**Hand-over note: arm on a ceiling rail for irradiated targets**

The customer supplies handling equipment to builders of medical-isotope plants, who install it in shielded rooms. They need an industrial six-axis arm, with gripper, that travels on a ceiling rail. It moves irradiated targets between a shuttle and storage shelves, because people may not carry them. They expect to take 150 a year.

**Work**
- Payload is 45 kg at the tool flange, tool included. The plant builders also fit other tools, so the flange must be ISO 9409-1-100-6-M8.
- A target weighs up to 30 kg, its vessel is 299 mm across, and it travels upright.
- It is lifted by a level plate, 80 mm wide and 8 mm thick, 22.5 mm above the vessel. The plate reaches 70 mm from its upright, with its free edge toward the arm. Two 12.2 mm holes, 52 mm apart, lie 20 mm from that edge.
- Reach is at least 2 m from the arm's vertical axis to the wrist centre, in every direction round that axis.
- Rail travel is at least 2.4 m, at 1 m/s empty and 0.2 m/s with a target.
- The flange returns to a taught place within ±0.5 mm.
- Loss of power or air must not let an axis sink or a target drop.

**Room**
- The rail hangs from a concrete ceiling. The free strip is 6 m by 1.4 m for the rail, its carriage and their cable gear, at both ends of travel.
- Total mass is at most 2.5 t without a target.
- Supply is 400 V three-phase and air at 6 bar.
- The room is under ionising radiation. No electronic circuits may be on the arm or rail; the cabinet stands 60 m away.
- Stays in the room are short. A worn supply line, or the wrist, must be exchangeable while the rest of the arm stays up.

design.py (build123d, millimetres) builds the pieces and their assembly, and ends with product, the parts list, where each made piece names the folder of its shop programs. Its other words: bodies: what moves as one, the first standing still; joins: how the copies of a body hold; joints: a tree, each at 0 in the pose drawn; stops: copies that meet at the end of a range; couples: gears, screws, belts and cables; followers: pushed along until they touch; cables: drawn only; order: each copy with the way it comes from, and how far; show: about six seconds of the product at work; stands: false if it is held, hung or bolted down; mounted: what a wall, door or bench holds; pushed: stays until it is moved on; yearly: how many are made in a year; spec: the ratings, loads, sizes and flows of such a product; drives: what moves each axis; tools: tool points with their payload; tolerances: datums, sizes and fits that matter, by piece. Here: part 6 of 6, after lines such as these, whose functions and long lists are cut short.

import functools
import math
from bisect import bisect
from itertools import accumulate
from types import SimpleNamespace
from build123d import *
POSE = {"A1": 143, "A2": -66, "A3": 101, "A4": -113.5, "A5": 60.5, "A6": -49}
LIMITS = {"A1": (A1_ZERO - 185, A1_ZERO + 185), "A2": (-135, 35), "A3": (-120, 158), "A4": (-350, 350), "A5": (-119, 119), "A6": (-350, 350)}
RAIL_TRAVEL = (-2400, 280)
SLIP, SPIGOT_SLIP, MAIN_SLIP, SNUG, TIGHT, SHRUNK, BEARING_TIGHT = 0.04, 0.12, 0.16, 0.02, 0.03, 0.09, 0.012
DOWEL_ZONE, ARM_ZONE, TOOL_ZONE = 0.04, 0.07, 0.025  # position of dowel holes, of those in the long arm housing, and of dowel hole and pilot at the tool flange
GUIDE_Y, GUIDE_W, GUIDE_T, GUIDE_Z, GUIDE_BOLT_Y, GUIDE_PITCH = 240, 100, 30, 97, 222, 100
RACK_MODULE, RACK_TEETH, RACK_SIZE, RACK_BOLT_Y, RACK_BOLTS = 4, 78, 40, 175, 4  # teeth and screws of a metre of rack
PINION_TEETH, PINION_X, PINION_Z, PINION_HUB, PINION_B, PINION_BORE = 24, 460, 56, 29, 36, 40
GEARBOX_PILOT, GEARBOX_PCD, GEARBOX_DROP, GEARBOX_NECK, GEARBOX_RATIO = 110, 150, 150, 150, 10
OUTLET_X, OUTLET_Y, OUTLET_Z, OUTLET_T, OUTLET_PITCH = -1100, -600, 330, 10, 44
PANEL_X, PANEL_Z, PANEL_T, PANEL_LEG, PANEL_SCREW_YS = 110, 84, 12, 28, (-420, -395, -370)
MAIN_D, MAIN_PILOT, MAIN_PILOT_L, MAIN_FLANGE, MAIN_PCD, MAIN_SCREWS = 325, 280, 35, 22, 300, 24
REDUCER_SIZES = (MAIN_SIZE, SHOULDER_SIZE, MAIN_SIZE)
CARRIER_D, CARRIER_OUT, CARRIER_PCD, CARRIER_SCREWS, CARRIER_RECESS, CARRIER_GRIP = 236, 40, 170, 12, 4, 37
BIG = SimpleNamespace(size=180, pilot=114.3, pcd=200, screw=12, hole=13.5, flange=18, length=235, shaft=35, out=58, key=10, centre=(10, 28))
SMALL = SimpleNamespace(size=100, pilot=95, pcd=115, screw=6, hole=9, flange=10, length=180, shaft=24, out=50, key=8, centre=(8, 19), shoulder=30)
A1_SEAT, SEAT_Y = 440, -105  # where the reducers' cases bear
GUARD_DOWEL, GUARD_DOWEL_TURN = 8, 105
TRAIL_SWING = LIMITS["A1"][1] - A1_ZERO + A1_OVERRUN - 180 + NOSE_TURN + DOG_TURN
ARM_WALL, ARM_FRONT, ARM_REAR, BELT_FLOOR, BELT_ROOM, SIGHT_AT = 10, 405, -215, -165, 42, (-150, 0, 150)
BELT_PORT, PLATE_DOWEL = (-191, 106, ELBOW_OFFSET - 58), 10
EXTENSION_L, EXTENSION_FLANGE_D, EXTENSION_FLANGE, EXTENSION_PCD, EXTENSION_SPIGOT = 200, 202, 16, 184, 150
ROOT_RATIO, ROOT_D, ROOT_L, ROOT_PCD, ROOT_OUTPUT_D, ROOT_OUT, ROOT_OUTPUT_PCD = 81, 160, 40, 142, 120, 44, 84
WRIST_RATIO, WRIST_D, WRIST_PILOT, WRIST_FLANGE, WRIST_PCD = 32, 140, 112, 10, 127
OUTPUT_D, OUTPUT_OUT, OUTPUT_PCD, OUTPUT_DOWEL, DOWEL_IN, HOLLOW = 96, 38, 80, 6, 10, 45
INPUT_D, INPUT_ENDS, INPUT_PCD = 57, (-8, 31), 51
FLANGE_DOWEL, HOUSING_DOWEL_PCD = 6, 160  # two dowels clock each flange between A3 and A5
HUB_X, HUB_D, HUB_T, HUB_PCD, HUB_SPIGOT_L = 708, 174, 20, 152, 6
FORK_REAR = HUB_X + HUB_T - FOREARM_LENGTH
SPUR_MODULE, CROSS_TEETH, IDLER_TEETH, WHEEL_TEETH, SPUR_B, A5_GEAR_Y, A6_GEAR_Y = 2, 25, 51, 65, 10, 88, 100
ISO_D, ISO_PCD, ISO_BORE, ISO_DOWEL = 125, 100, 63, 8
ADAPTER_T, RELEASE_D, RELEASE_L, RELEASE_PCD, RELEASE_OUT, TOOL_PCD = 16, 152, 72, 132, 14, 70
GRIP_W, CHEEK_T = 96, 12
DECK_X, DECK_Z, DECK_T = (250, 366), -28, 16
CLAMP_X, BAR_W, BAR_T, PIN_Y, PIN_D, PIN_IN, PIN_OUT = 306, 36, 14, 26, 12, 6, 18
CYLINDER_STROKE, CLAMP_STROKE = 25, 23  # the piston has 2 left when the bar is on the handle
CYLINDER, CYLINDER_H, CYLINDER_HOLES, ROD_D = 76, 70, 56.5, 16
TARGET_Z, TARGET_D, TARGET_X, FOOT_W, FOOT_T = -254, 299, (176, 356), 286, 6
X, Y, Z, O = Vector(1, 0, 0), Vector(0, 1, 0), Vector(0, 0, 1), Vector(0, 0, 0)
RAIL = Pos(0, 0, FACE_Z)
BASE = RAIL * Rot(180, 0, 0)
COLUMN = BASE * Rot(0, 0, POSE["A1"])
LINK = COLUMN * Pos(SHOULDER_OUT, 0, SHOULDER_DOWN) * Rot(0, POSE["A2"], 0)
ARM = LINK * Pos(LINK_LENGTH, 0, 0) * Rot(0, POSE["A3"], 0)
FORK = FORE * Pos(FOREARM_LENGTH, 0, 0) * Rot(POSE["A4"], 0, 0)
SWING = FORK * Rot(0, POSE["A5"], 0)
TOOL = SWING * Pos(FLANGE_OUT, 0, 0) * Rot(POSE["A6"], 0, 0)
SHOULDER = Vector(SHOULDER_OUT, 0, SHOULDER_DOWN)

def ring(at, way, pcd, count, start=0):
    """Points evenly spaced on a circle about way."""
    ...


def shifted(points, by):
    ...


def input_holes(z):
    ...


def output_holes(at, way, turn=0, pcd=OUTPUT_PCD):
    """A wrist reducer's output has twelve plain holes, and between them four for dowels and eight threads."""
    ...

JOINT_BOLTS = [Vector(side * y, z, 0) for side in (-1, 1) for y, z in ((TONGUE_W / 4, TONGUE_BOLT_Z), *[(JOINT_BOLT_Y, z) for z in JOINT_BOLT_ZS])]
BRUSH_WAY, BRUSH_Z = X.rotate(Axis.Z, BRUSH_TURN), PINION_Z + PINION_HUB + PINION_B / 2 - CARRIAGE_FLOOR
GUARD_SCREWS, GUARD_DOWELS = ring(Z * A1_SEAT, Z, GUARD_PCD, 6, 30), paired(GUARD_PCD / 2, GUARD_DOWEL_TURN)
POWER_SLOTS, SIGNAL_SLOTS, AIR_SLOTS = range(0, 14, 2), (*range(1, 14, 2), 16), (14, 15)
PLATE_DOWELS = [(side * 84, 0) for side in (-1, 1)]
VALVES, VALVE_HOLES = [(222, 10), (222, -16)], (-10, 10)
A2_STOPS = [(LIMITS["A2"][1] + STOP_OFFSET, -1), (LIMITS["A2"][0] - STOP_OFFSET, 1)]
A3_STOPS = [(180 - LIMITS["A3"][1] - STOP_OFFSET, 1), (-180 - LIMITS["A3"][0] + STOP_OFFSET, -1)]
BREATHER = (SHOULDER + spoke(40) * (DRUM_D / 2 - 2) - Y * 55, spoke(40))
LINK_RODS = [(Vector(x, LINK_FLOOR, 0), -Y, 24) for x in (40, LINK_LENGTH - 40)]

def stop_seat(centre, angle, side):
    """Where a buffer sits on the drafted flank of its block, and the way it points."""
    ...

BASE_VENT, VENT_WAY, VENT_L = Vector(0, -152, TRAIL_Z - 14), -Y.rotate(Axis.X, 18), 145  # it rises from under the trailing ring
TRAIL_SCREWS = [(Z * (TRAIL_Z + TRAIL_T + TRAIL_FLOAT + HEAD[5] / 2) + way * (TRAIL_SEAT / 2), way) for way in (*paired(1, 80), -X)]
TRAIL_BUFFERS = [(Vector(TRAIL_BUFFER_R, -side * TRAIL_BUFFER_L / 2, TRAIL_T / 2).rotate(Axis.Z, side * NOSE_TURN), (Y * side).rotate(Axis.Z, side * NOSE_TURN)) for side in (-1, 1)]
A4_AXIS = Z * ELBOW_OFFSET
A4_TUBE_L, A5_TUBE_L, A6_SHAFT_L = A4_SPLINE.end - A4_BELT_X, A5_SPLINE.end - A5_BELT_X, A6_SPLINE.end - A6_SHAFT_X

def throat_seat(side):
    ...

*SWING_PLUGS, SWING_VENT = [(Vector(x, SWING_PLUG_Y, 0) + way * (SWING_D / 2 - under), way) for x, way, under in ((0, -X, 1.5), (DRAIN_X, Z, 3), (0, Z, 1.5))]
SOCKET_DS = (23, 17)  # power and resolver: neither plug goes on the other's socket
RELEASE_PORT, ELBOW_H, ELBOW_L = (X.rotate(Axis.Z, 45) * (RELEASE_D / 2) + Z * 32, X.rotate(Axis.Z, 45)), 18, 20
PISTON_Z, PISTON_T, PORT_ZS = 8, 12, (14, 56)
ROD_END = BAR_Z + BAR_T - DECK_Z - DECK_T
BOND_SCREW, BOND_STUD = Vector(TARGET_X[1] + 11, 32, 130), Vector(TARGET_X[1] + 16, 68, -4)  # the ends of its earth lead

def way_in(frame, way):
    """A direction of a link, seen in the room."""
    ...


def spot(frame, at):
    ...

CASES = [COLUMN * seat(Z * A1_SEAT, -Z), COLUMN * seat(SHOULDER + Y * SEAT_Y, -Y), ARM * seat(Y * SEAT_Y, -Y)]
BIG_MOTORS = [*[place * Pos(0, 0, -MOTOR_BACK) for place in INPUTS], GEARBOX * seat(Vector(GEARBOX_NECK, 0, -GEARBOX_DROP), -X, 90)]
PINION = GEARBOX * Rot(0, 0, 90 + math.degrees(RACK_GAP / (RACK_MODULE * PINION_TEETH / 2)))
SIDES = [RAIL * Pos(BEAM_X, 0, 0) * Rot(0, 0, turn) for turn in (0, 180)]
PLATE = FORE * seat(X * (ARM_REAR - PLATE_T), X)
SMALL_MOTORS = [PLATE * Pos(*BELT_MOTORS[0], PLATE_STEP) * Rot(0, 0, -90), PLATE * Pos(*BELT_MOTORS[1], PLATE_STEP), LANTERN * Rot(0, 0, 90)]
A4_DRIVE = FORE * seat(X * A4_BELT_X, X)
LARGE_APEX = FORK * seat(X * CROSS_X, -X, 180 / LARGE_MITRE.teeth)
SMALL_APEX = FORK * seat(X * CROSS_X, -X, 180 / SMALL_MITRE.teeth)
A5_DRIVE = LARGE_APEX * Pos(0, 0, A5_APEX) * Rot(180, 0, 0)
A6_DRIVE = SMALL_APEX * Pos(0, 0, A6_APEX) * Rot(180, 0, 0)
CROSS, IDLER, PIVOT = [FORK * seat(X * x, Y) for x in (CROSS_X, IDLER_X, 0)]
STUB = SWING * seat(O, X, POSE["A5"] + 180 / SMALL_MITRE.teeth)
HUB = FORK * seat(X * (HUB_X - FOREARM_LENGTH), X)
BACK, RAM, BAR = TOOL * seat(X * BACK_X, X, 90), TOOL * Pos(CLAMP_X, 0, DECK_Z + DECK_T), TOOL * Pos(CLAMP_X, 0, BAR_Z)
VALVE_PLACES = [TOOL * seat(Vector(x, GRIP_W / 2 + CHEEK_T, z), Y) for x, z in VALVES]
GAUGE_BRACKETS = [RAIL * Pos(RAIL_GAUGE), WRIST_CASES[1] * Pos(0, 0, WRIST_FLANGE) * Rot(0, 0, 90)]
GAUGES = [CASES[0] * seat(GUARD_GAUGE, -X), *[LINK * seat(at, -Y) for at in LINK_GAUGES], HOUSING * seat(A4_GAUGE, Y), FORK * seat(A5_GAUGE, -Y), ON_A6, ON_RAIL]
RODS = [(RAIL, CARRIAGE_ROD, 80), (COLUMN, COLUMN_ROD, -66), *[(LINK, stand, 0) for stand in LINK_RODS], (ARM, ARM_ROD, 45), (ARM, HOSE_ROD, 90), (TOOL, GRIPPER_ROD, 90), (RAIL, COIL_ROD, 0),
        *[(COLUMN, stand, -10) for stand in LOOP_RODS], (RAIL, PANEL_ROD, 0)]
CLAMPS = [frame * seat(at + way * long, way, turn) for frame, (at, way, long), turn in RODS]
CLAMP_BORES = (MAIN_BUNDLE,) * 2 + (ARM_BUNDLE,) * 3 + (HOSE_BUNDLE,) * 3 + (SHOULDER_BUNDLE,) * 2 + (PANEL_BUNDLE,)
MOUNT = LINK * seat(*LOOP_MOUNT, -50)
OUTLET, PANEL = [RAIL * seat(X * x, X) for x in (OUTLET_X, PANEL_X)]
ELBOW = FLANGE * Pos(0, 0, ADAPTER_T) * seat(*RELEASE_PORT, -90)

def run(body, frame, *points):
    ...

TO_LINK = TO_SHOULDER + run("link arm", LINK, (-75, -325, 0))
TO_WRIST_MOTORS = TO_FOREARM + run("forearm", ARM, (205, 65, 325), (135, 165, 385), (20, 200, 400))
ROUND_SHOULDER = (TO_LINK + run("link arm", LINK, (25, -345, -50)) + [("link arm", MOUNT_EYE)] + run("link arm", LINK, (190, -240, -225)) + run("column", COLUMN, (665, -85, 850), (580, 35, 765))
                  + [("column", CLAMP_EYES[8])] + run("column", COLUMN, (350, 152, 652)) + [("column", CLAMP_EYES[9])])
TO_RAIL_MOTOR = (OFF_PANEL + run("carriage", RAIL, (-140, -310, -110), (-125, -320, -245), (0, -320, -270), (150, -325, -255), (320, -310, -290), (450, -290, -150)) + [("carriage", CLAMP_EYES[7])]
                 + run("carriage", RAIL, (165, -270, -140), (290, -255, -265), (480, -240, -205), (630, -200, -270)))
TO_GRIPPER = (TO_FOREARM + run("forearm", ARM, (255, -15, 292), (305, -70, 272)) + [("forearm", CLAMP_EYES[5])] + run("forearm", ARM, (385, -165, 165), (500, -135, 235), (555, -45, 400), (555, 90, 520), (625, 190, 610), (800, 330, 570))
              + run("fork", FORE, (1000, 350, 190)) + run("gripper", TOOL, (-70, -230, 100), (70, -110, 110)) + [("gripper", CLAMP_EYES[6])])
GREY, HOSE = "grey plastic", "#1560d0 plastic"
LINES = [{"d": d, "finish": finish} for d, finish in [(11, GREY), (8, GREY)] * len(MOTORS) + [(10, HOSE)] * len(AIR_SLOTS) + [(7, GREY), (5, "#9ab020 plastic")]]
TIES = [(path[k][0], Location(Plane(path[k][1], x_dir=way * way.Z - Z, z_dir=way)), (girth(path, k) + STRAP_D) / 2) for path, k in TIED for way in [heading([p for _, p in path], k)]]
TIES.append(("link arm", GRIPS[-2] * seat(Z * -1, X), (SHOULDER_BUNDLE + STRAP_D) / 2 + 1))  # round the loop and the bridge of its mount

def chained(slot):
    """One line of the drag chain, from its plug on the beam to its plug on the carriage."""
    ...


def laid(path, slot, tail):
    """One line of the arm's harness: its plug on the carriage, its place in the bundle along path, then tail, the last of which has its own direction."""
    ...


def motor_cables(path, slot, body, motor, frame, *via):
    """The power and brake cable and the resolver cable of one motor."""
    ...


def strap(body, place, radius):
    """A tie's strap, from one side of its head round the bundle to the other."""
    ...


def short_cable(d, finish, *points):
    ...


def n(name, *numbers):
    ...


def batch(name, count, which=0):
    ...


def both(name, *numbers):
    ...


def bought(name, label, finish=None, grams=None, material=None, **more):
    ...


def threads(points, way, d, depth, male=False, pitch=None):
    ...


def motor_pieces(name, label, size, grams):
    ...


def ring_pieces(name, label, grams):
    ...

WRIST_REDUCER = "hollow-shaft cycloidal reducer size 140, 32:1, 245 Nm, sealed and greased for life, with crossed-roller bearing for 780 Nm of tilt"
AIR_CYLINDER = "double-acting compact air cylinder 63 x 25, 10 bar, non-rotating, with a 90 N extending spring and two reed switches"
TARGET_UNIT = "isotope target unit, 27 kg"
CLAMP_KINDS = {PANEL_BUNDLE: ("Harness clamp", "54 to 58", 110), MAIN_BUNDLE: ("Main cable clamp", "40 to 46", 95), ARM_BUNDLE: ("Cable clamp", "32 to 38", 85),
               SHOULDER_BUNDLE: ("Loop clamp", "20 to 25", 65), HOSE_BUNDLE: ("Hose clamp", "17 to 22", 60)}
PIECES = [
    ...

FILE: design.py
    bought("Wrist reducer output", WRIST_REDUCER, "steel", 1300, threads=threads(output_holes(Z * OUTPUT_OUT, Z).threads, Z, 6, 18)),
    bought("Wrist reducer input", WRIST_REDUCER, "steel", 400, threads=threads(input_holes(INPUT_ENDS[0]), -Z, 3, 10)), ring_pieces("Crossed roller", WRIST_REDUCER, 350), bought("Wrist lip seal", WRIST_REDUCER, "black rubber", 15, "rubber FKM"),
    motor_pieces("Main motor", "AC servomotor 400 V 3.8 kW, 3600 rpm, 27 Nm at standstill, 70 Nm peak, 180 flange, with shaft seal, 24 V brake of 40 Nm, resolver and thermal protector", BIG, (4500, 10000, 2500, 300, 4700)),
    motor_pieces("Wrist motor", "AC servomotor 400 V 1.2 kW, 4500 rpm, 3.6 Nm at standstill, 11 Nm peak, 100 flange, shaft 24 x 50 for 690 N at its end, with 24 V brake of 8 Nm, resolver and thermal protector", SMALL, (1300, 2700, 700, 200, 1250)),
    bought("Motor plug", "round power plug M23, 8 poles, 630 V 28 A, 60 A for 5 s, coded by axis, radiation tolerant", "nickel", 90, "brass", threads=threads([O], Z, SOCKET_DS[0], 8, pitch=1)),
    bought("Resolver plug", "round signal plug M17, 12 poles, 60 V, coded by axis, radiation tolerant", "nickel", 50, "brass", threads=threads([O], Z, SOCKET_DS[1], 8, pitch=1)),
    *[bought(name, label, "nickel", grams, "brass", threads=threads([O], Z, d, OUTLET_T, True, 1.5)) for name, label, d, grams in
      (("Power connector", "bulkhead power connector M25 with its plug, 8 poles, 630 V 28 A, 60 A for 5 s, each with its own coding", 25, 170),
       ("Bulkhead connector", "bulkhead signal connector M20 with its plug, 12 poles, 60 V, each with its own coding", 20, 110), ("Air coupling", "bulkhead quick coupling M20 with its nipple, 10 bar", 20, 110))],
    *[bought(name, label, "nickel", grams, "brass", threads=threads([O], Z, d, PANEL_T, True, 1.5)) for name, label, d, grams in
      (("Power coupler", "power feed-through M25 with both plugs, 8 poles, 630 V 28 A, 60 A for 5 s, each with its own coding", 25, 240),
       ("Signal coupler", "signal feed-through M20 with both plugs, 12 poles, 60 V, each with its own coding", 20, 150), ("Air coupler", "bulkhead union M20 with two quick couplings, 10 bar", 20, 150))],
    bought("Grommet", "split cable grommet 64 x 57 x 20", "black rubber", 16, "rubber NBR"), bought("Tie mount", "screw-on mount for a cable tie, M5, radiation tolerant", "white plastic", 1, "PA6"),
    bought("Belt", "toothed belt 12 AT5 / 450", "black rubber", 18, "TPU"), bought("Coupling", "bellows coupling with clamp hubs, 24 / 15, 18 Nm", "stainless steel", 190),
    bought("Large mitre gear", "hardened and ground spiral mitre gear, module 2.5, 32 teeth, keyed", "steel", 450), bought("Small mitre gear", "hardened and ground spiral mitre gear, module 2, 20 teeth, keyed", "steel", 70),
    bought("Steady bush", "plastic plain bush 32 x 36 x 20", "dark grey plastic", 6, "acetal (POM)"), ring_pieces("Tube bearing", "sealed ball bearing 6909 C3, 45 x 68 x 12", 130), ring_pieces("Sleeve bearing", "sealed ball bearing 6806 C3, 30 x 42 x 7", 25),
    ring_pieces("Shaft bearing", "sealed ball bearing 6802 C3, 15 x 24 x 5", 8), ring_pieces("Idler bearing", "ball bearing 6902 C3, 15 x 28 x 7", 18),
    ring_pieces("Swing bearing", "ball bearing 6205 C4, 25 x 52 x 15", 130), ring_pieces("Pivot bearing", "sealed ball bearing 6002 C3, 15 x 32 x 9", 30),
    bought("Collision release", "collision release size 150, spring reset, stiffened by air, with switch", "dark grey paint", 4200, "aluminium", threads=threads(ring(Z * (RELEASE_L + RELEASE_OUT), Z, TOOL_PCD, 6), Z, 8, 20) + threads([RELEASE_PORT[0]], RELEASE_PORT[1], 5, 6)),
    bought("Clamp cylinder", AIR_CYLINDER, "aluminium", 750, "aluminium"), bought("Clamp piston", AIR_CYLINDER, "stainless steel", 250, threads=threads([Z * ROD_END], -Z, 8, 20)),
    bought("Air valve", "pilot-operated check valve G1/8, 10 bar, with a branch at its inlet", "aluminium", 45, "aluminium"),
    *[bought(name, f"lined pipe clamp {sizes} with M10 nut", "black rubber", grams, threads=threads([O], Z, 10, 12))
      for name, sizes, grams in CLAMP_KINDS.values()],
    bought("Cable tie", "cable tie 250 x 4.8, radiation tolerant", "white plastic", material="PA6"),
    bought("Target vessel", TARGET_UNIT, "aluminium", 24200, "aluminium", prop=True), bought("Target foot", TARGET_UNIT, "black paint", 1400, "aluminium", prop=True),
    *[bought(name, TARGET_UNIT, "#6e4630 paint", 700, "copper", prop=True) for name in ("Target terminal", "Target busbar")],
]


def stator(name, k):
    return [f"{name} {part}-{k}" for part in ("case", "stator", "brake", "resolver")]


def plugs(*motors):
    return n("Motor plug", *motors) + n("Resolver plug", *motors)


INPUT_SCREWS = ("Input gear screw-1", "Short input gear screw-1", "Input gear screw-2")


def of_reducer(part, k, count=1):
    """The copies of one part of the reducer of main joint k."""
    size = REDUCER_SIZES[k - 1]
    return batch(f"{size.name} {part}", count, REDUCER_SIZES[:k - 1].count(size))


def main_fixed(k):
    """What rides with the case of main joint k."""
    return (of_reducer("reducer case", k) + of_reducer("bearing outer ring", k, 2) + of_reducer("lip seal", k) + n("Case O-ring", k) + batch("Case screw", MAIN_SCREWS, k - 1)
            + batch("Oil plug", 2, k - 1) + big_motor(k))


def big_motor(k):
    return stator("Main motor", k) + batch("Main motor screw", 4, k - 1) + plugs(k) + n("Face O-ring", k + 3)


def main_moving(k):
    return of_reducer("reducer carrier", k) + of_reducer("bearing inner ring", k, 2) + batch("Carrier screw", CARRIER_SCREWS, k - 1) + n("Face O-ring", k)


ROOT_FIXED, ROOT_MOVING = ["Root reducer case-1", "Root bearing outer ring-1", "Root lip seal-1"], ["Root reducer output-1", "Root bearing inner ring-1"]


def wrist_fixed(k):
    return n("Wrist reducer case", k) + n("Crossed roller outer ring", k) + n("Wrist lip seal", k)


def wrist_moving(k):
    return n("Wrist reducer output", k) + n("Crossed roller inner ring", k) + n("Output O-ring", k) + batch("Output dowel", 4, k)


def wrist_unit(k):
    return wrist_fixed(k) + wrist_moving(k)[:2] + n("Wrist reducer input", k)


def clamp_sets(*numbers):
    """Rod, clamp and lock nuts of these places in RODS; the first has its post in place of the lower nut."""
    return [copy for k in numbers for copy in (n("Clamp rod", k) + n("Lock nut", len(RODS) + k) if k else ["Long clamp rod-1", "Clamp post-1"])
            + n("Lock nut", k + 1) + n(CLAMP_KINDS[CLAMP_BORES[k]][0], CLAMP_BORES[:k + 1].count(CLAMP_BORES[k]))]


def ties(body):
    return [f"Cable tie-{number}" for number, (on, _, _) in enumerate(TIES, 1) if on == body]


COUPLER_COPIES = batch("Power coupler", len(POWER_SLOTS)) + batch("Signal coupler", len(SIGNAL_SLOTS)) + batch("Air coupler", len(AIR_SLOTS))
TARGET_COPIES = ["Target vessel-1", "Target foot-1", "Target terminal-1", "Target busbar-1"]
BODIES = {
    "rail": ["Beam-1"],
    "carriage": ["Carriage-1", "Base-1", "Rail gearbox-1", *clamp_sets(0, 7, 10), *batch("Roller block", 4), *batch("Block screw", 16), *batch("Gearbox screw", 4), *batch("Tray rung", 7),
                 *batch("Tray side", 2), *batch("Tray bolt", 11), *batch("Tray nut", 11), *batch("Long tray screw", 3), *batch("Short tray screw", 3), *batch("Base washer", 8), *batch("Base bolt", 8),
                 "Base dowel-1", "Diamond pin-1", *big_motor(4), *main_moving(1), "Oil plug-8", "Pinion hood-1", *batch("Hood screw", 2), *ties("carriage"),
                 *batch("Hood washer", 2), "Grease brush-1", *batch("Ring screw", 3), "Gauge bracket-1", *batch("Bracket screw", 2), *batch("Bracket dowel", 2), "Zeroing cartridge-7",
                 "Connector panel-1", *batch("Panel screw", 3), *COUPLER_COPIES, *n("Earth washer", 2, 3), "Earth bolt-1", "Earth nut-1", "Grommet-1",
                 "Drag chain-1", *batch("Chain runner", 2), *batch("Runner screw", 8), *batch("Chain screw", 2)],
    "pinion": ["Pinion-1", "Rail gearbox output-1", "Pinion washer-1", "Pinion bolt-1"],
    "rail rotor": ["Main motor rotor-4", "Rail gearbox input-1"],
    "trailing ring": ["Trailing ring-1", *batch("Ring buffer", 2)],
    "column": ["Column-1", "Guard ring-1", "Zeroing cartridge-1", *clamp_sets(1, 8, 9), "Breather-1", *batch("Guard screw", 6), *batch("Guard dowel", 2), *batch("Stop buffer", 2), *main_fixed(1), *main_fixed(2), *ties("column"),
               "Stop block-1", *batch("Stop dowel", 2), *batch("Stop screw", 4), "Reducer pin-1"],
    "link arm": ["Link arm-1", *n("Zeroing cartridge", 2, 3), *main_moving(2), *main_moving(3), *clamp_sets(2, 3), "Tie mount-1", "Mount screw-1", *ties("link arm")],
    "forearm": ["Arm housing-1", "Extension-1", "Wrist housing-1", "Motor plate-1", "Lantern-1", "Pressure valve-1", "Tube bearing outer ring-1", *clamp_sets(4, 5),
                "Port plug-1", *batch("Plate dowel", 2), "Zeroing cartridge-4", *ties("forearm"), *batch("Keeper washer", 2), *batch("Keeper screw", 2), *batch("Flange dowel", 4),
                "Plate plug-1", *batch("Motor washer", 12), *main_fixed(3), *ROOT_FIXED, *batch("Stop buffer", 2, 1), *batch("Plate screw", 6), *batch("Wrist motor screw", 8), *batch("Lantern screw", 4), *batch("Extension screw", 16),
                *batch("Housing screw", 8), *batch("A4 case screw", 8), *plugs(5, 6, 7), *batch("Belt", 2), *[c for k in (1, 2, 3) for c in stator("Wrist motor", k)]],
    **{f"A{k} rotor": n("Main motor rotor", k) + of_reducer("reducer input gear", k) + [INPUT_SCREWS[k - 1]] for k in (1, 2, 3)},
    "fork": ["Fork-1", "Fork hub-1", "Cartridge-1", "Idler pin-1", "Gear cover-1", "Cover gasket-1", "Trunnion-1", "Swing bearing inner ring-1", *batch("Cartridge screw", 5), *wrist_fixed(1), "Oil plug-7", "Vent plug-1",
             *ROOT_MOVING, "Root O-ring-1", *batch("Output dowel", 4), *batch("Flange dowel", 2, 2),
             *batch("A4 output screw", 12), *batch("Fork screw", 12), *batch("Wrist case screw", 8), *batch("Cover screw", 12), *batch("Trunnion screw", 6), *batch("Throat buffer", 2),
             *batch("Sleeve bearing outer ring", 4), *batch("Idler bearing inner ring", 2), *batch("Pilot O-ring", 2), *n("Small shim", 5, 6), "Tube seal-1", "Zeroing cartridge-5"],
    "swing body": ["Swing body-1", "Pilot O-ring-3", *batch("Swing bearing outer ring", 2), *wrist_moving(1), *wrist_fixed(2), *batch("A5 output screw", 12), *batch("Wrist case screw", 8, 1),
                   "Trunnion seal-1", "Stub seal-1", *n("Oil plug", 9, 10), "Vent plug-2", "Gauge bracket-2", *batch("Bracket screw", 2, 1), *batch("Bracket dowel", 2, 1), "Zeroing cartridge-6"],
    "gripper": ["Tool flange-1", "Tool dowel-1", "Adapter-1", "Collision release-1", "Back plate-1", "Deck-1", "Guide pin-1", "Anvil-1", "Clamp cylinder-1", *wrist_moving(2), *batch("A6 output screw", 8),
                *batch("Adapter screw", 6), *batch("Release screw", 6), *batch("Back plate screw", 6), "Cheek-1", "Far cheek-1", "Elbow fitting-1", *batch("Cheek screw", 16), *batch("Cylinder screw", 4),
                *batch("Air valve", 2), *batch("Valve screw", 4), *clamp_sets(6), *TARGET_COPIES],
    "clamp": ["Clamp piston-1", "Clamp bar-1", "Rod screw-1", *batch("Clamp pin", 2), *batch("Pin screw", 2)],
    **{f"A{k + 3} rotor": [f"{name}-{k}" for name in ("Wrist motor rotor", "Motor pulley", "Pulley washer", "Pulley screw")] for k in (1, 2)},
    "A4 tube": ["A4 tube-1", "A4 rear tube-1", "A4 pulley-1", "Pulley set screw-1", "Root reducer input-1", "Steady bush-1", "Tube bearing inner ring-1", *n("Sleeve bearing outer ring", 5, 6), *batch("Pulley rim", 2), "Key-1"],
    "A5 tube": ["A5 tube-1", "A5 rear tube-1", "A5 pulley-1", "A5 socket-1", "Large mitre gear-1", *n("Large shim", 1, 3), "Large front shim-1", "Shaft seal-1", *n("Sleeve bearing inner ring", 1, 4, 5, 6),
                *batch("Pulley rim", 2, 1), *batch("Shaft bearing outer ring", 4), *n("Key", 2, 3), *batch("Middle snap ring", 3)],
    "A5 cross sleeve": ["Cross sleeve-1", "Large mitre gear-2", "Large shim-2", "Large front shim-2", "Middle snap ring-4", "Key-4", *n("Sleeve bearing inner ring", 2, 3), *n("Shaft bearing outer ring", 5, 6)],
    "A5 idler": ["Idler-1", "Idler bearing outer ring-1"],
    "A5 input": ["Input sleeve-1", "Wrist reducer input-1", "Key-5", *batch("Sleeve screw", 4), "Shaft bearing outer ring-7", "Pivot bearing outer ring-1"],
    "A6 rotor": ["A6 shaft-1", "Wrist motor rotor-3", "Coupling-1", "A6 socket-1", "Small mitre gear-1", "Small shim-1", "Small front shim-1", "Key-7", *batch("Small snap ring", 2), *batch("Shaft bearing inner ring", 4)],
    "A6 cross shaft": ["Pinion shaft-1", "Small mitre gear-2", "Small shim-2", "Small front shim-2", "Small snap ring-3", "Key-8", *n("Shaft bearing inner ring", 5, 6)],
    "A6 idler": ["Idler-2", "Idler bearing outer ring-2"],
    "A6 pivot shaft": ["Gear shaft-1", "Small mitre gear-3", "Small shim-3", "Small front shim-3", "Small snap ring-4", "Key-9", "Shaft bearing inner ring-7", "Pivot bearing inner ring-1"],
    "A6 input": ["A6 stub-1", "Wrist reducer input-2", "Small mitre gear-4", "Small shim-4", "Small front shim-4", "Small snap ring-5", "Large snap ring-1", "Swing bearing inner ring-2", *n("Key", 6, 10)],
}


def joined(how, holder, *held):
    return [[copy, holder, how] for copy in held]


JOINS = [
    # MAG fillet welds
    *joined("weld", "Beam-1", *batch("Guide pad", 2), *batch("Ceiling plate", 2, 1), "Joint plate-1", "End plate-1"),
    *joined("weld", "Beam-2", *batch("Guide pad", 2, 1), *batch("Ceiling plate", 2), "Joint plate-2", "End plate-2", "Connector plate-1", "Chain bracket-1"),
    # dowels are m6 in H7, and seals and the grommet oversize, but drawn at their nominal size
    *joined("press", "Joint plate-1", *batch("Joint dowel", 2)), *joined("press", "Column-1", *batch("Stop dowel", 2), *batch("Guard dowel", 2), "Reducer pin-1"),
    *joined("press", "Carriage-1", "Base dowel-1", "Diamond pin-1", *batch("Bracket dowel", 2), "Grommet-1"), *joined("press", "Tool flange-1", "Tool dowel-1", *batch("Output dowel", 4, 2)),
    *joined("press", "Fork hub-1", *batch("Output dowel", 4), *batch("Flange dowel", 2, 2), "Tube seal-1"), *joined("press", "Wrist housing-1", *batch("Flange dowel", 2, 1)),
    *joined("press", "Swing body-1", *batch("Output dowel", 4, 1), *batch("Bracket dowel", 2, 1), "Trunnion seal-1", "Stub seal-1"),
    *joined("press", "Arm housing-1", *batch("Plate dowel", 2), *batch("Flange dowel", 2)), *joined("press", "Deck-1", "Guide pin-1"),
    *joined("press", "A4 rear tube-1", "A4 tube-1"), *joined("press", "A5 tube-1", "A5 rear tube-1"), *joined("press", "A5 socket-1", "Shaft seal-1"),
    *joined("clamp", "Coupling-1", "A6 shaft-1", "Wrist motor rotor-3"),
    *joined("press", "A4 pulley-1", *batch("Pulley rim", 2)), *joined("press", "A5 pulley-1", *batch("Pulley rim", 2, 1)),
    *joined("press", "Wrist motor rotor-1", "Motor pulley-1"), *joined("press", "Wrist motor rotor-2", "Motor pulley-2"),
    # These light fits only centre: keys carry the torque, and shoulders and snap rings the thrust.
    *joined("press", "A4 rear tube-1", "A4 pulley-1", "Tube bearing inner ring-1", "Sleeve bearing outer ring-6"), *joined("press", "A4 tube-1", "Steady bush-1"),
    *joined("press", "A5 rear tube-1", "A5 pulley-1", "Shaft bearing outer ring-1"), *joined("press", "A5 tube-1", "Shaft bearing outer ring-2"),
    *joined("press", "A5 socket-1", *n("Shaft bearing outer ring", 3, 4)),
    *joined("press", "Cross sleeve-1", "Large mitre gear-2", *n("Sleeve bearing inner ring", 2, 3), *n("Shaft bearing outer ring", 5, 6)),
    *joined("press", "Input sleeve-1", "Shaft bearing outer ring-7", "Pivot bearing outer ring-1"),
    *joined("press", "A6 stub-1", "Small mitre gear-4", "Swing bearing inner ring-2"), *joined("press", "Swing body-1", *batch("Swing bearing outer ring", 2)),
    *joined("press", "Fork hub-1", *n("Sleeve bearing outer ring", 1, 4)), *joined("press", "Cartridge-1", *n("Sleeve bearing outer ring", 2, 3)), *joined("press", "Fork-1", "Idler pin-1"),
    *joined("press", "Idler-1", "Idler bearing outer ring-1"), *joined("press", "Idler-2", "Idler bearing outer ring-2"),
    *joined("snap", "A5 rear tube-1", *batch("Middle snap ring", 2)), *joined("snap", "A5 socket-1", "Middle snap ring-3"), *joined("snap", "Cross sleeve-1", "Middle snap ring-4"),
    *[[f"Small snap ring-{k}", f"{shaft}-1", "snap"] for k, shaft in enumerate(("A6 shaft", "A6 socket", "Pinion shaft", "Gear shaft", "A6 stub"), 1)],
    *joined("snap", "A6 stub-1", "Large snap ring-1"),
    *joined("rests", "Anvil-1", "Target vessel-1"),  # and the clamp bar presses it down, with both pins through its handle
]


def hinge(name, on, moves, frame, way=Z):
    limits = {"range": [v - POSE[name] for v in LIMITS[name]]} if name in LIMITS else {}
    return {"name": name, "type": "hinge", "on": on, "moves": moves, "at": list(frame.position), "axis": list(way_in(frame, way)), **limits}


def spindle(body, on, frame, way=Z):
    return hinge(body, on, body, frame, way)


def couple(follows, drive, ratio, follower, driver, **more):
    return {"follows": follows, "drive": drive, "ratio": ratio, "between": [follower, driver], **more}


def put(copies, frame, way, travel):
    return {"put": [copies] if isinstance(copies, str) else copies, "from": list(way_in(frame, way)), "travel": travel}


def each(copies, frame, way, travel):
    return [put(copy, frame, way, travel) for copy in copies]


def first(copies):
    return {"put": [copies] if isinstance(copies, str) else copies}


def group(name, *steps):
    return {"group": name, "steps": list(steps)}


def reducer_steps(k):
    case, tail = CASES[k - 1], REDUCER_SIZES[k - 1].tail
    unit = of_reducer("reducer case", k) + of_reducer("reducer carrier", k) + of_reducer("lip seal", k) + of_reducer("bearing outer ring", k, 2) + of_reducer("bearing inner ring", k, 2)
    return [group(f"A{k} reducer", first(unit), put(f"Case O-ring-{k}", case, -Z, 60 + tail), put(f"Face O-ring-{k}", case, Z, 10)), put(f"@A{k} reducer", case, Z, 140 + tail),
            put(batch("Case screw", MAIN_SCREWS, k - 1), case, Z, 60), put(batch("Oil plug", 2, k - 1), case, -Z, 40)]


def main_motor_steps(k):
    place = BIG_MOTORS[k - 1]
    return [group(f"A{k} motor", first(stator("Main motor", k) + n("Main motor rotor", k)), put(f"Face O-ring-{k + 3}", place, Z, 70),
                  put(of_reducer("reducer input gear", k), place, Z, 70), put(INPUT_SCREWS[k - 1], place, Z, 110)),
            put(f"@A{k} motor", place, -Z, 180), put(batch("Main motor screw", 4, k - 1), place, -Z, 50), put(plugs(k), place, Y, 20)]


def wrist_motor_steps(k, driven):
    place = SMALL_MOTORS[k - 1]
    locked = [put(f"Pulley washer-{k}", place, Z, 10), put(f"Pulley screw-{k}", place, Z, 25)] if k < 3 else []
    return [group(f"A{k + 3} motor", first(stator("Wrist motor", k) + n("Wrist motor rotor", k)), put(driven, place, Z, 50), *locked), put(f"@A{k + 3} motor", place, -Z, 80),
            put(batch("Motor washer", 4, k - 1), place, -Z, 10), put(batch("Wrist motor screw", 4, k - 1) if k < 3 else batch("Lantern screw", 4), place, -Z, 85), put(plugs(k + 4), place, Y, 20)]


def pulley_steps(k, place):
    name = f"A{k + 3} pulley"
    return [group(name, first(name + "-1"), put(f"Pulley rim-{2 * k - 1}", place, -Z, 10), put(f"Pulley rim-{2 * k}", place, Z, 15)), put(f"Key-{k}", place, X, 30), put("@" + name, place, -Z, 70)]


def mitre_steps(size, k, apex, key, snap_ring):
    return [put(f"{size} shim-{k}", apex, -Z, 35), put(f"Key-{key}", apex, X, 10), put(f"{size} mitre gear-{k}", apex, -Z, 35), put(f"{size} front shim-{k}", apex, -Z, 10), put(snap_ring, apex, -Z, 8)]


def gauge_step(k):
    return put(f"Zeroing cartridge-{k}", GAUGES[k - 1], Z, 40 if k == 5 else 20)


def bracket_steps(k, cartridge):
    place = GAUGE_BRACKETS[k - 1]
    return [put(batch("Bracket dowel", 2, k - 1), place, Z, 50), put(f"Gauge bracket-{k}", place, Z, 50), put(batch("Bracket screw", 2, k - 1), place, Z, 25), gauge_step(cartridge)]


def section_steps(k, side):
    """One weldment of the beam; its pads and its joint plate are milled and drilled as they lie on it."""
    return [first(f"Beam-{k}"), put(batch("Guide pad", 2, k - 1), RAIL, -Z, 50), put(batch("Ceiling plate", 2, 2 - k), RAIL, Z, 50), put(f"End plate-{k}", side, X, 50), put(f"Joint plate-{k}", side, -X, 50)]


def gear_shaft_steps(k, place, shaft, lower, upper):
    """Bearings into a sleeve, a geared shaft through them, and its mitre gear."""
    return [put(lower, place, -Z, 15), put(upper, place, Z, 15), put(shaft, place, Z, 100), *mitre_steps("Small", k, place, 6 + k, f"Small snap ring-{k + 1}")]

ORDER = [
    # the rail
    *section_steps(1, SIDES[0]), put(batch("Joint dowel", 2), RAIL, -X, 30),
    group("far section", *section_steps(2, SIDES[1]), put(["Connector plate-1", "Chain bracket-1"], RAIL, -Y, 50)), put("@far section", RAIL, -X, 50),
    put(batch("Joint bolt", len(JOINT_BOLTS)), RAIL, X, 70), put(batch("Joint nut", len(JOINT_BOLTS)), RAIL, -X, 30), put(batch("Levelling screw", 8), RAIL, -Z, 30),  # these level the seats before the anchors are tightened
    put(batch("Power connector", 7) + batch("Bulkhead connector", 8) + batch("Air coupling", 2), RAIL, -X, 40), put("Earth washer-1", RAIL, -X, 10), put("Earth screw-1", RAIL, -X, 20),
    put(batch("Guide", 2), RAIL, -Z, 150), put(batch("Guide bolt", 80), RAIL, -Z, 60),
    *[put(rack, RAIL, -Z, 150) for rack in ("Long rack-1", "Short rack-1")], put(batch("Rack screw", 16), RAIL, -Z, 60), put(batch("End buffer", 2), RAIL, -X, 30), put(batch("End buffer", 2, 1), RAIL, X, 30),
    put(batch("Roller block", 2), RAIL, Y, 80), put(batch("Roller block", 2, 1), RAIL, -Y, 80),
    group("carriage", first("Carriage-1"), put(["Rail gearbox-1", "Rail gearbox output-1", "Rail gearbox input-1"], RAIL, -Z, 140), put(batch("Gearbox screw", 4), RAIL, Z, 70),
          put("Pinion-1", RAIL, Z, 80), put("Pinion washer-1", RAIL, Z, 15), put("Pinion bolt-1", RAIL, Z, 40), put("Pinion hood-1", RAIL, Z, 120), put(batch("Hood washer", 2), RAIL, Z, 10),
          put(batch("Hood screw", 2), RAIL, Z, 25), put("Grease brush-1", RAIL, BRUSH_WAY, 20), *bracket_steps(1, 7), put("Face O-ring-7", RAIL, X, 10),
          put(stator("Main motor", 4) + ["Main motor rotor-4"], RAIL, X, 80), put(batch("Main motor screw", 4, 3), RAIL, X, 50),
          put(plugs(4), BIG_MOTORS[3], Y, 20), put(["Base dowel-1", "Diamond pin-1"], RAIL, -Z, 30)),  # the pin's lands stand square to the line between the two
    put("@carriage", RAIL, -Z, 160), put(batch("Block screw", 16), RAIL, -Z, 60),  # the play of these screws sets the pinion's backlash
    # base, column and link arm
    group("shoulder", first("Column-1"), put(batch("Stop dowel", 2) + batch("Guard dowel", 2), CASES[0], Z, 30), put("Reducer pin-1", CASES[1], Z, 40), *reducer_steps(1), put("Stop block-1", CASES[0], Z, 50), put(batch("Stop screw", 4), CASES[0], Z, 110),
          put("Guard ring-1", CASES[0], Z, 100), put(batch("Guard screw", 6), CASES[0], Z, 120),
          group("base", first("Base-1"), put("Oil plug-8", BASE, VENT_WAY, 20),
                group("trailing ring", first("Trailing ring-1"), *[put(f"Ring buffer-{k}", BASE, way, 20) for k, (_, way) in enumerate(TRAIL_BUFFERS, 1)]),
                put("@trailing ring", BASE, Z, 50), *[put(f"Ring screw-{k}", BASE, way, 15) for k, (_, way) in enumerate(TRAIL_SCREWS, 1)]),
          put("@base", CASES[0], Z, 80), gauge_step(1),
          put(batch("Carrier screw", CARRIER_SCREWS), CASES[0], Z, 380), *main_motor_steps(1), *reducer_steps(2), *main_motor_steps(2), put("Breather-1", COLUMN, BREATHER[1], 20),
          *[put(f"Stop buffer-{k + 1}", COLUMN, stop_seat(SHOULDER, *stop)[1], 20) for k, stop in enumerate(A2_STOPS)]),
    put("@shoulder", BASE, Z, 60), *each(batch("Base washer", 8), BASE, Z, 20), *each(batch("Base bolt", 8), BASE, Z, 80),
    put("Link arm-1", LINK, -Y, 80), put(batch("Carrier screw", CARRIER_SCREWS, 1), LINK, -Y, 180), gauge_step(2), gauge_step(3),
    # the wrist, on the bench. Fork and swing body are each filled half with ISO VG 32 gear oil, and breathe by a vent plug;
    # two ways join the fork's gear rooms, and lip seals shut both sockets, the trunnion and the A6 stub
    group("wrist", first("Fork hub-1"), put(both("Sleeve bearing", 4), HUB, -Z, 20), put(batch("Output dowel", 4), HUB, -Z, 20), put(batch("Flange dowel", 2, 2), HUB, Z, 20),
          put("Tube seal-1", HUB, Z, 20), put(both("Sleeve bearing", 1), HUB, Z, 15),
          group("sockets", first("A5 socket-1"), put(both("Shaft bearing", 3), HUB, -Z, 60), put("Shaft seal-1", HUB, Z, 15), put(both("Shaft bearing", 4), HUB, Z, 15), put("A6 socket-1", HUB, -Z, 150)),
          put("@sockets", HUB, -Z, 140), *mitre_steps("Large", 1, LARGE_APEX, 3, "Middle snap ring-3"), *mitre_steps("Small", 1, SMALL_APEX, 7, "Small snap ring-2"),
          put("Pilot O-ring-1", HUB, Z, 110), put("Fork-1", HUB, Z, 120), put(batch("Fork screw", 12), HUB, -Z, 70), *[put(f"Throat buffer-{k + 1}", FORK, throat_seat(side)[1], 15) for k, side in enumerate((-1, 1))],
          group("swing body", first("Swing body-1"), put(both("Swing bearing", 1), SWING, -Y, 35),  # both bearings drop into the warmed body
                group("A6 stub", first("A6 stub-1"), put("Stub seal-1", STUB, -Z, 60), put(both("Swing bearing", 2), STUB, -Z, 55), *mitre_steps("Small", 4, STUB, 10, "Small snap ring-5"), put("Key-6", STUB, X, 10)),
                put("@A6 stub", SWING, X, 120), put("Trunnion seal-1", SWING, -Y, 15), put(batch("Output dowel", 4, 1), SWING, Y, 30),
                *[put(copy, SWING, way, 20) for copy, (_, way) in zip(("Oil plug-9", "Oil plug-10", "Vent plug-2"), (*SWING_PLUGS, SWING_VENT))], put("Pilot O-ring-3", SWING, X, 50),
                put(wrist_unit(2), STUB, Z, 60), put("Large snap ring-1", STUB, Z, 10), put("Output O-ring-2", STUB, Z, 10), put(batch("Wrist case screw", 8, 1), SWING, X, 50), *bracket_steps(2, 6),
                group("tool flange", first("Tool flange-1"), put(batch("Output dowel", 4, 2), TOOL, -X, 15)),
                put("@tool flange", TOOL, X, 35), put(batch("A6 output screw", 8), TOOL, X, 40)),  # on liquid gasket, which shuts the output's spare holes
          put("@swing body", FORK, X, 200), put("Pilot O-ring-2", FORK, Y, 60), group("A5 reducer", first(wrist_unit(1)), put("Output O-ring-1", FORK, -Y, 10)), put("@A5 reducer", FORK, Y, 90),
          put(batch("Wrist case screw", 8), FORK, Y, 60), put(batch("A5 output screw", 12), FORK, Y, 90),
          put("Trunnion-1", FORK, -Y, 70), put(batch("Trunnion screw", 6), FORK, -Y, 30), gauge_step(5),
          group("cross shafts", first("Cartridge-1"), put(both("Sleeve bearing", 2), CROSS, -Z, 15), put(both("Sleeve bearing", 3), CROSS, Z, 15), put("Cross sleeve-1", CROSS, Z, 70),
                *mitre_steps("Large", 2, CROSS, 4, "Middle snap ring-4"), *gear_shaft_steps(2, CROSS, "Pinion shaft-1", both("Shaft bearing", 5), both("Shaft bearing", 6))),
          put("@cross shafts", FORK, Y, 110), put(batch("Cartridge screw", 5), FORK, Y, 50),
          group("pivot shafts", first("Input sleeve-1"), put("Key-5", PIVOT, X, 10), *gear_shaft_steps(3, PIVOT, "Gear shaft-1", both("Pivot bearing", 1), both("Shaft bearing", 7))),
          put("@pivot shafts", FORK, Y, 110), put(batch("Sleeve screw", 4), FORK, Y, 40),
          group("idlers", first("Idler pin-1"), put("Idler-1", IDLER, -Z, 40), put(both("Idler bearing", 1), IDLER, -Z, 40), put("Idler-2", IDLER, Z, 30), put(both("Idler bearing", 2), IDLER, Z, 30),
                put("Small shim-5", IDLER, -Z, 30), put("Small shim-6", IDLER, Z, 10)),
          put("@idlers", FORK, Y, 60), put("Cover gasket-1", FORK, Y, 20), put("Gear cover-1", FORK, Y, 20), put(batch("Cover screw", 12), FORK, Y, 25), put(["Oil plug-7", "Vent plug-1"], FORK, -Z, 40),
          group("A4 reducer", first([*ROOT_FIXED, *ROOT_MOVING, "Root reducer input-1"]), put("Root O-ring-1", HUB, Z, 10)), put("@A4 reducer", HUB, -Z, 40), put(batch("A4 output screw", 12), HUB, -Z, 70),
          put("Wrist housing-1", HUB, -Z, 80), put(batch("A4 case screw", 8), HUB, -Z, 60), gauge_step(4), put(batch("Flange dowel", 2, 1), HUB, -Z, 20),
          put("Extension-1", HUB, -Z, 20), put(batch("Housing screw", 8), HUB, -Z, 230)),
    # the three shafts with their bearings and pulleys, on the bench, where each tube stands on its own end for the press
    group("shafts", first("A4 rear tube-1"), put(both("Sleeve bearing", 6), ARM, X, 45), put(both("Tube bearing", 1), ARM, -X, 45),
          group("A5 tube", first("A5 tube-1"), put(both("Shaft bearing", 2), ARM, -X, 45), put("A5 rear tube-1", ARM, -X, 40), put(both("Shaft bearing", 1), ARM, -X, 15)),
          put("@A5 tube", ARM, X, A5_TUBE_L), put("Middle snap ring-2", ARM, -X, 45), put(both("Sleeve bearing", 5), ARM, -X, 45),  # only its ground length goes through the bearings
          group("A4 tube", first("A4 tube-1"), put("Steady bush-1", ARM, X, 25)), put("@A4 tube", ARM, X, A4_TUBE_L), *pulley_steps(1, A4_DRIVE), put("Pulley set screw-1", A4_DRIVE, Y, 20),
          put("Large shim-3", ARM, -X, 35), *pulley_steps(2, A5_DRIVE), put("Middle snap ring-1", ARM, -X, 15), put("A6 shaft-1", ARM, -X, A6_SHAFT_L), put("Small snap ring-1", ARM, -X, 25)),
    # the forearm; its dry flanges get liquid gasket. The shafts go in from behind and stay: the wrist plugs onto their greased splines, and comes off at the extension's flange
    group("forearm", first("Arm housing-1"), *reducer_steps(3), *main_motor_steps(3), put("@shafts", ARM, -X, A6_SHAFT_L),
          *[{"put": [f"Keeper washer-{k}"], "path": [list(way_in(ARM, move)) for move in (X * -4, Y * (5 * side), X * -70)]} for k, side in ((1, 1), (2, -1))], put(batch("Keeper screw", 2), ARM, -X, 80),
          put(batch("Flange dowel", 2), ARM, X, 15), put("@wrist", ARM, X, 320), *each(batch("Extension screw", 16), ARM, X, 40),
          {"put": batch("Belt", 2), "in_place": "wound"},  # the belts are endless, and are bent in over the rims
          put(batch("Plate dowel", 2), ARM, -X, 15), put("Motor plate-1", ARM, -X, 45), put(batch("Plate screw", 6), ARM, -X, 40),
          *wrist_motor_steps(1, "Motor pulley-1"), *wrist_motor_steps(2, "Motor pulley-2"), put("Lantern-1", ARM, -X, 220), *wrist_motor_steps(3, "Coupling-1"), put("Plate plug-1", PLATE, Y, 15),
          put("Port plug-1", ARM, Y, 25), put("Pressure valve-1", ARM, -Y, 30),
          *[put(f"Stop buffer-{k + 3}", ARM, stop_seat(O, *stop)[1], 20) for k, stop in enumerate(A3_STOPS)]),
    put("@forearm", ARM, Y, 80), put(batch("Carrier screw", CARRIER_SCREWS, 2), LINK, -Y, 180),
    # the gripper
    put("Tool dowel-1", TOOL, X, 20), put("Adapter-1", TOOL, X, 30), put(batch("Adapter screw", 6), TOOL, X, 40), put("Collision release-1", TOOL, X, 20), put(batch("Release screw", 6), TOOL, X, 100),
    put("Elbow fitting-1", ELBOW, Z, 10), put("Back plate-1", TOOL, X, 20), put(batch("Back plate screw", 6), TOOL, X, 50),
    group("clamp", first("Deck-1"), put("Guide pin-1", TOOL, -Z, 25), put(["Clamp cylinder-1", "Clamp piston-1"], TOOL, Z, 60), put(batch("Cylinder screw", 4), TOOL, Z, 90),
          group("clamp bar", first("Clamp bar-1"), put(batch("Clamp pin", 2), TOOL, -Z, 15), put(batch("Pin screw", 2), TOOL, Z, 30)), put("@clamp bar", TOOL, -Z, 25), put("Rod screw-1", TOOL, -Z, 50)),
    put("Cheek-1", TOOL, Y, 20), put(n("Cheek screw", 1, 2, 3), TOOL, Y, 35), put("@clamp", TOOL, -Y, 130), put(n("Cheek screw", 4, 5), TOOL, Y, 35),
    put("Anvil-1", TOOL, -Z, 40), put(n("Cheek screw", 6, 7, 8), TOOL, Y, 35), put("Far cheek-1", TOOL, -Y, 20), put(batch("Cheek screw", 8, 1), TOOL, -Y, 35),
    put(batch("Air valve", 2), TOOL, Y, 20), put(batch("Valve screw", 4), TOOL, Y, 35),
    # tray, connector panel and cable clamps, then the target under the lifted clamp
    group("tray", first(batch("Tray side", 2)), *each(batch("Tray rung", 7), RAIL, Z, 20), put(batch("Tray bolt", 11), RAIL, -Z, 100), put(batch("Tray nut", 11), RAIL, Z, 20),
          put(batch("Chain runner", 2), RAIL, Z, 20), put(batch("Runner screw", 8), RAIL, -Z, 60)),
    put("@tray", RAIL, -Z, 30), put(batch("Long tray screw", 3), RAIL, -Z, 110), put(batch("Short tray screw", 3), RAIL, -Z, 65),
    put(["Drag chain-1", "Chain anchor-1"], RAIL, -Y, 300), put(batch("Chain screw", 2), RAIL, Z, 25), put(batch("Chain screw", 2, 1), RAIL, -Z, 25),
    group("panel", first("Connector panel-1"), put(COUPLER_COPIES, PANEL, -Z, 70), put("Earth washer-2", PANEL, -Z, 10), put("Earth bolt-1", PANEL, -Z, 30), put("Earth washer-3", PANEL, Z, 15), put("Earth nut-1", PANEL, Z, 15)),
    put("@panel", RAIL, -Z, 30), put(batch("Panel screw", 3), RAIL, -Z, 50), put("Grommet-1", RAIL, Z, 40), put("Tie mount-1", MOUNT, Z, 10), put("Mount screw-1", MOUNT, Z, 20),
    *[put(copy, CLAMPS[k], Z, travel) for k, (_, (_, _, long), _) in enumerate(RODS) for copy, travel in zip(clamp_sets(k), (20, long + 5, 25, 15))],
    {"put": batch("Cable tie", len(TIES)), "in_place": "tied"},
    {**put(TARGET_COPIES, TOOL, X, 220), "aside": {copy: list(way_in(TOOL, Z) * CLAMP_STROKE) for copy in BODIES["clamp"]}},
]
LIFTED = {"rail": -50, "A1": -1, "A2": 1, "A3": 5, "A4": -4, "A5": 2, "A6": 6.5}


def located(points, way, d, zone=DOWEL_ZONE):
    """Round fits that start in a face which looks along way, each with its axis in a zone so far across."""
    return [{"at": list(at - way * 2), "d": d, "position": zone} for at in points]


POSITIONS = {
    "Column": located(shifted(GUARD_DOWELS, Z * A1_SEAT), -Z, GUARD_DOWEL),
    "Guard ring": located(GUARD_DOWELS, -Z, GUARD_DOWEL + SNUG),
    "Motor plate": located([Vector(y, z, 0) for y, z in PLATE_DOWELS], -Z, PLATE_DOWEL + SLIP),
    "Arm housing": located([A4_AXIS + Vector(ARM_REAR, y, z) for y, z in PLATE_DOWELS], -X, PLATE_DOWEL, ARM_ZONE)
                   + located(ring(A4_AXIS + X * ARM_FRONT, X, EXTENSION_PCD, 2), X, FLANGE_DOWEL, ARM_ZONE),
    "Extension": located(ring(O, Z, EXTENSION_PCD, 2), -Z, FLANGE_DOWEL + SLIP) + located(ring(Z * EXTENSION_L, Z, HOUSING_DOWEL_PCD, 2), Z, FLANGE_DOWEL + SNUG),
    "Wrist housing": located(ring(O, Z, HOUSING_DOWEL_PCD, 2), -Z, FLANGE_DOWEL),
    "Fork hub": located(ring(Z * HUB_T, Z, HUB_PCD, 2), Z, FLANGE_DOWEL),
    "Fork": located(ring(X * FORK_REAR, X, HUB_PCD, 2), -X, FLANGE_DOWEL + SNUG),
    "Tool flange": located(ring(O, Z, ISO_PCD, 1, 90), Z, ISO_DOWEL, TOOL_ZONE) + located([O], Z, ISO_BORE, TOOL_ZONE),
    "Adapter": located(ring(O, Z, ISO_PCD, 1, 90), -Z, ISO_DOWEL, TOOL_ZONE) + located([O], Z, ISO_BORE - SLIP, TOOL_ZONE),
}

product = {
    "name": "Target-handling robot on a ceiling rail",
    "yearly": 150,
    "pieces": {name: entry for listed in PIECES for name, entry in listed.items()},
    "bodies": BODIES,
    "joins": JOINS,
    "joints": [
        {"name": "rail", "type": "slide", "on": "rail", "moves": "carriage", "at": list(spot(RAIL, Z * GUIDE_Z)), "axis": [1, 0, 0], "range": list(RAIL_TRAVEL)},
        hinge("A1", "carriage", "column", COLUMN), hinge("A2", "column", "link arm", LINK, Y), hinge("A3", "link arm", "forearm", ARM, Y),
        hinge("A4", "forearm", "fork", FORK, X), hinge("A5", "fork", "swing body", SWING, Y), hinge("A6", "swing body", "gripper", TOOL, X),
        {"name": "clamp", "type": "slide", "on": "gripper", "moves": "clamp", "at": list(BAR.position), "axis": list(way_in(TOOL, Z)), "range": [0, CLAMP_STROKE]},
        {**spindle("trailing ring", "carriage", BASE), "range": [-TRAIL_SWING, TRAIL_SWING]},
        spindle("pinion", "carriage", PINION), spindle("rail rotor", "carriage", BIG_MOTORS[3]),
        spindle("A1 rotor", "column", CASES[0]), spindle("A2 rotor", "column", CASES[1]), spindle("A3 rotor", "forearm", CASES[2]),
        spindle("A4 tube", "forearm", A4_DRIVE), spindle("A4 rotor", "forearm", SMALL_MOTORS[0]),
        spindle("A5 input", "fork", PIVOT), spindle("A5 idler", "fork", IDLER), spindle("A5 cross sleeve", "fork", CROSS), spindle("A5 tube", "fork", A5_DRIVE), spindle("A5 rotor", "forearm", SMALL_MOTORS[1]),
        spindle("A6 input", "swing body", STUB), spindle("A6 pivot shaft", "fork", PIVOT), spindle("A6 idler", "fork", IDLER), spindle("A6 cross shaft", "fork", CROSS), spindle("A6 rotor", "fork", A6_DRIVE),
    ],
    "couples": [
        couple("pinion", "rail", math.degrees(2 / (RACK_MODULE * PINION_TEETH)), "Pinion-1", "Long rack-1"),
        couple("rail rotor", "pinion", GEARBOX_RATIO, "Rail gearbox input-1", "Rail gearbox output-1", unit=True),
        *[couple(f"A{k} rotor", f"A{k}", sense * REDUCER_SIZES[k - 1].ratio, *of_reducer("reducer input gear", k), *of_reducer("reducer carrier", k), unit=True) for k, sense in ((1, 1), (2, -1), (3, 1))],
        couple("A4 tube", "A4", -ROOT_RATIO, "Root reducer input-1", "Root reducer output-1", unit=True),
        *[couple(f"A{k + 4} input", f"A{k + 4}", -WRIST_RATIO, f"Wrist reducer input-{k}", f"Wrist reducer output-{k}", unit=True) for k in (1, 2)],
        {"follows": "A4 rotor", "drive": "A4 tube", "between": ["Motor pulley-1", "A4 pulley-1"], "belt": "Belt-1"},
        couple("A5 idler", "A5 input", -WHEEL_TEETH / IDLER_TEETH, "Idler-1", "Input sleeve-1"), couple("A5 cross sleeve", "A5 idler", -IDLER_TEETH / CROSS_TEETH, "Cross sleeve-1", "Idler-1"),
        couple("A5 tube", "A5 cross sleeve", 1, "Large mitre gear-1", "Large mitre gear-2"),
        {"follows": "A5 rotor", "drive": "A5 tube", "between": ["Motor pulley-2", "A5 pulley-1"], "belt": "Belt-2"},
        couple("A6 pivot shaft", "A6 input", -1, "Small mitre gear-3", "Small mitre gear-4"), couple("A6 idler", "A6 pivot shaft", -WHEEL_TEETH / IDLER_TEETH, "Idler-2", "Gear shaft-1"),
        couple("A6 cross shaft", "A6 idler", -IDLER_TEETH / CROSS_TEETH, "Pinion shaft-1", "Idler-2"), couple("A6 rotor", "A6 cross shaft", 1, "Small mitre gear-1", "Small mitre gear-2"),
    ],
    "followers": [{"joint": "trailing ring", "between": ["Ring buffer-2", "Stop block-1"], "pushed": True}],
    # The ranges are the controller's. Buffers stand just beyond those of the rail, A1, A2, A3 and A5.
    # Each axis is zeroed by its cartridge: the rail as drawn, A1 at A1_ZERO, A2 at A2_GAUGE, A3 at A3_GAUGE, and the wrist's axes at 0.
    "stops": [
        *[{"joint": "trailing ring", "at": side * TRAIL_SWING, "between": ["Trailing ring-1", "Base-1"]} for side in (-1, 1)],
        {"joint": "clamp", "at": 0, "between": ["Clamp bar-1", "Target vessel-1"]}, {"joint": "clamp", "at": CLAMP_STROKE, "between": ["Clamp piston-1", "Clamp cylinder-1"]},
    ],
    # Ratings: the motor's torque at standstill through the gearing at 80%, or the reducer's own if that is less; the cylinder's at 6 bar.
    # The A6 motor turns with A5 as well as with A4
    "drives": [
        {"joint": "rail", "by": ["Main motor stator-4", "Main motor rotor-4"], "rated": 4500, "peak": 11500, "speed": 1500, "brake": True},
        *[{"joint": f"A{k}", "by": [f"Main motor stator-{k}", f"Main motor rotor-{k}"], "rated": rated, "peak": peak, "speed": speed, "brake": True}
          for k, rated, peak, speed in ((1, 3500, 9000, 128), (2, 4300, 11200, 102), (3, 3500, 9000, 128))],
        *[{"joint": f"A{k + 3}", "by": [f"Wrist motor stator-{k}", f"Wrist motor rotor-{k}"], "rated": 230, "peak": 610, "speed": speed, "brake": True, **more}
          for k, speed, more in ((1, 260, {}), (2, 245, {"with": "A4"}), (3, 322, {"with": "A4"}))],
        {"joint": "clamp", "by": ["Clamp cylinder-1", "Clamp piston-1"], "rated": 1700, "peak": 1870, "speed": 50},
    ],
    "tools": [{"on": "Tool flange-1", "at": list(spot(TOOL, (150, 0, -180))), "payload_kg": 45}],
    # Supply, all from the cabinet 60 m away, which is left out; no board rides on the robot. Its two-channel stop circuit
    # takes power off all seven drives and lets the brakes fall in; it fuses every rail, and each drive trips on overcurrent
    # and on its motor's temperature. Everything ends on the connector plate of the beam, where power and signals have connectors of different sizes.
    # Each line parts again at the carriage's panel, so that a line of the chain is changed alone, and the arm comes off with its harness.
    #   400 V three-phase, drives 1 to 3 and 7, 19 A (50 A peak): main motors A1, A2, A3 and rail, each by a cable 4 x 2.5 + 2 x 1 mm2, 11 across
    #   400 V three-phase, drives 4 to 6, 3 A (9 A peak): wrist motors A4, A5, A6, each by a cable of the same kind
    #   27 V (24 V after 60 m), 6 A, brake outputs of the drives: seven brakes, by the two small cores of the power cables
    #   earth: the beam at its earth screw; carriage, column and forearm by their motors' fourth cores; the link arm by a 6 mm2 conductor
    #     of its own, from that screw by the panel's earth bolt to a lug under the nut of its clamp rod
    #   7 V, 8 kHz, resolver inputs of the drives: seven resolvers and temperature sensors, each by four shielded pairs, 8 across
    #   24 V, 0.1 A, safety inputs: the collision release's switch and the cylinder's two reed switches, by the signal cable
    #   air, 6 bar, two valves in the cabinet: the clamp cylinder, by two blue hoses. Each hose opens the other's check valve by a
    #     pilot tube, so a burst hose leaves the clamp as it is, and the spring keeps the pins down as the air leaks away.
    #     A branch of the closing hose stiffens the collision release while it carries a target
    "cables": [
        *[chained(slot) for slot in range(len(LINES))],
        *motor_cables(TO_WRIST_MOTORS, 0, "forearm", 2, ARM, (-130, 235, 330), (-190, 250, 190)),
        *motor_cables(TO_WRIST_MOTORS, 2, "forearm", 4, ARM, (-200, 190, 300), (-345, 190, 120), (-355, 130, -40)),
        *motor_cables(TO_WRIST_MOTORS, 4, "forearm", 5, ARM, (-170, 150, 330), (-330, 125, 260)),
        *motor_cables(TO_WRIST_MOTORS, 6, "forearm", 6, ARM, (-180, 240, 350), (-350, 110, 305), (-400, -95, 310), (-400, -150, 255)),
        *motor_cables(ROUND_SHOULDER, 8, "column", 0, COLUMN, (80, 195, 695), (-50, 225, 775)),
        *motor_cables(ROUND_SHOULDER, 10, "column", 1, COLUMN, (110, 195, 715), (140, 250, 870)),
        *motor_cables(TO_RAIL_MOTOR, 12, "carriage", 3, RAIL, (755, -90, -262)),
        *[laid(TO_GRIPPER, AIR_SLOTS[k], [("gripper", spot(TOOL, (124, 70 + 12 * k, 58 - 12 * k))), ("gripper", spot(place, (-28, 0, 9)), way_in(place, X))])
          for k, place in enumerate(VALVE_PLACES)],
        laid(TO_GRIPPER, 16, [*run("gripper", TOOL, (100, 62, 135), (66, 30, 172)), ("gripper", spot(TOOL, (ADAPTER_T + 43, 0, RELEASE_D / 2 + 30)), way_in(TOOL, -Z))]),
        laid(TO_LINK, 17, [*run("link arm", LINK, (-25, -235, 0)), ("link arm", spot(LINK, LINK_RODS[0][0] + Vector(-10, -3, 0)), way_in(LINK, X))]),
        *[short_cable(4, HOSE, ((x - 22, GRIP_W / 2 + CHEEK_T + 15.5, z), Y), ((x - 11, GRIP_W / 2 + CHEEK_T + 36 + 6 * k, (z + other) / 2), Vector(22, 0, other - z).normalized()), ((x, GRIP_W / 2 + CHEEK_T + 18, other), -Y))
          for k, ((x, z), (_, other)) in enumerate(zip(VALVES, VALVES[::-1]))],
        *[short_cable(6, HOSE, ((x + 28, GRIP_W / 2 + CHEEK_T + 9, z), X), ((x + 48 + 8 * k, 74, 26), Z), ((x + 18, 60, 46 + 10 * k), -X), ((218, 30, DECK_Z + DECK_T + port + 22 - 18 * k), -Y),
                      ((CLAMP_X - CYLINDER / 2 - 16, 14, DECK_Z + DECK_T + port), X)) for k, ((x, z), port) in enumerate(zip(VALVES, PORT_ZS))],
        *[short_cable(3, "black plastic", ((ADAPTER_T + 60, -10 * k, RELEASE_D / 2 + 7), X), ((114, -24 - 5 * k, 76), X), ((190, -18, 62), X), ((CLAMP_X - CYLINDER / 2 - 6, -16, DECK_Z + DECK_T + port), X)) for k, port in enumerate(PORT_ZS)],
        short_cable(4, HOSE, ((VALVES[1][0] - 22, GRIP_W / 2 + CHEEK_T + 9, VALVES[1][1] - 6.5), -Z), ((175, 80, -44), -X), ((135, 84, 20), Vector(-1, 0, 2).normalized()),
                    ((TOOL.inverse() * ELBOW * Pos(ELBOW_L, 0, ELBOW_H)).position, -X)),
        short_cable(5, "#5a1a14 plastic", *[(at + Z * TARGET_Z, way) for at, way in ((BOND_SCREW - Z * 5, -Z), (Vector(BOND_STUD.X, 58, 60), Vector(0, 1, -4).normalized()), (BOND_STUD + Z * 5, -Z))]),
        *[strap(*tie) for tie in TIES],
    ],
    "tolerances": {name: {"features": features} for name, features in POSITIONS.items()},
    "order": ORDER,
    "show": [
        {"move": LIFTED, "seconds": 0.6},
        {"move": {"rail": 175, "A1": 14, "A2": 2, "A3": 3.5, "A4": 8, "A5": 12.5, "A6": 1.5}, "seconds": 0.8},
        {"move": {"rail": -1400, "A1": 85, "A2": 30, "A3": -42.5, "A4": -133.5, "A5": -13.5, "A6": 106.5}, "seconds": 2},
        {"move": LIFTED, "seconds": 2},
        {"move": dict.fromkeys(LIFTED, 0), "seconds": 0.6},
        {"move": {"clamp": CLAMP_STROKE}, "seconds": 0.4},
    ],
    "stands": False,
    "mounted": batch("Ceiling plate", 4),
    "spec": {"grams": 2070000,
             "mates": [["Tool flange-1", "PCD 100"]]},
}
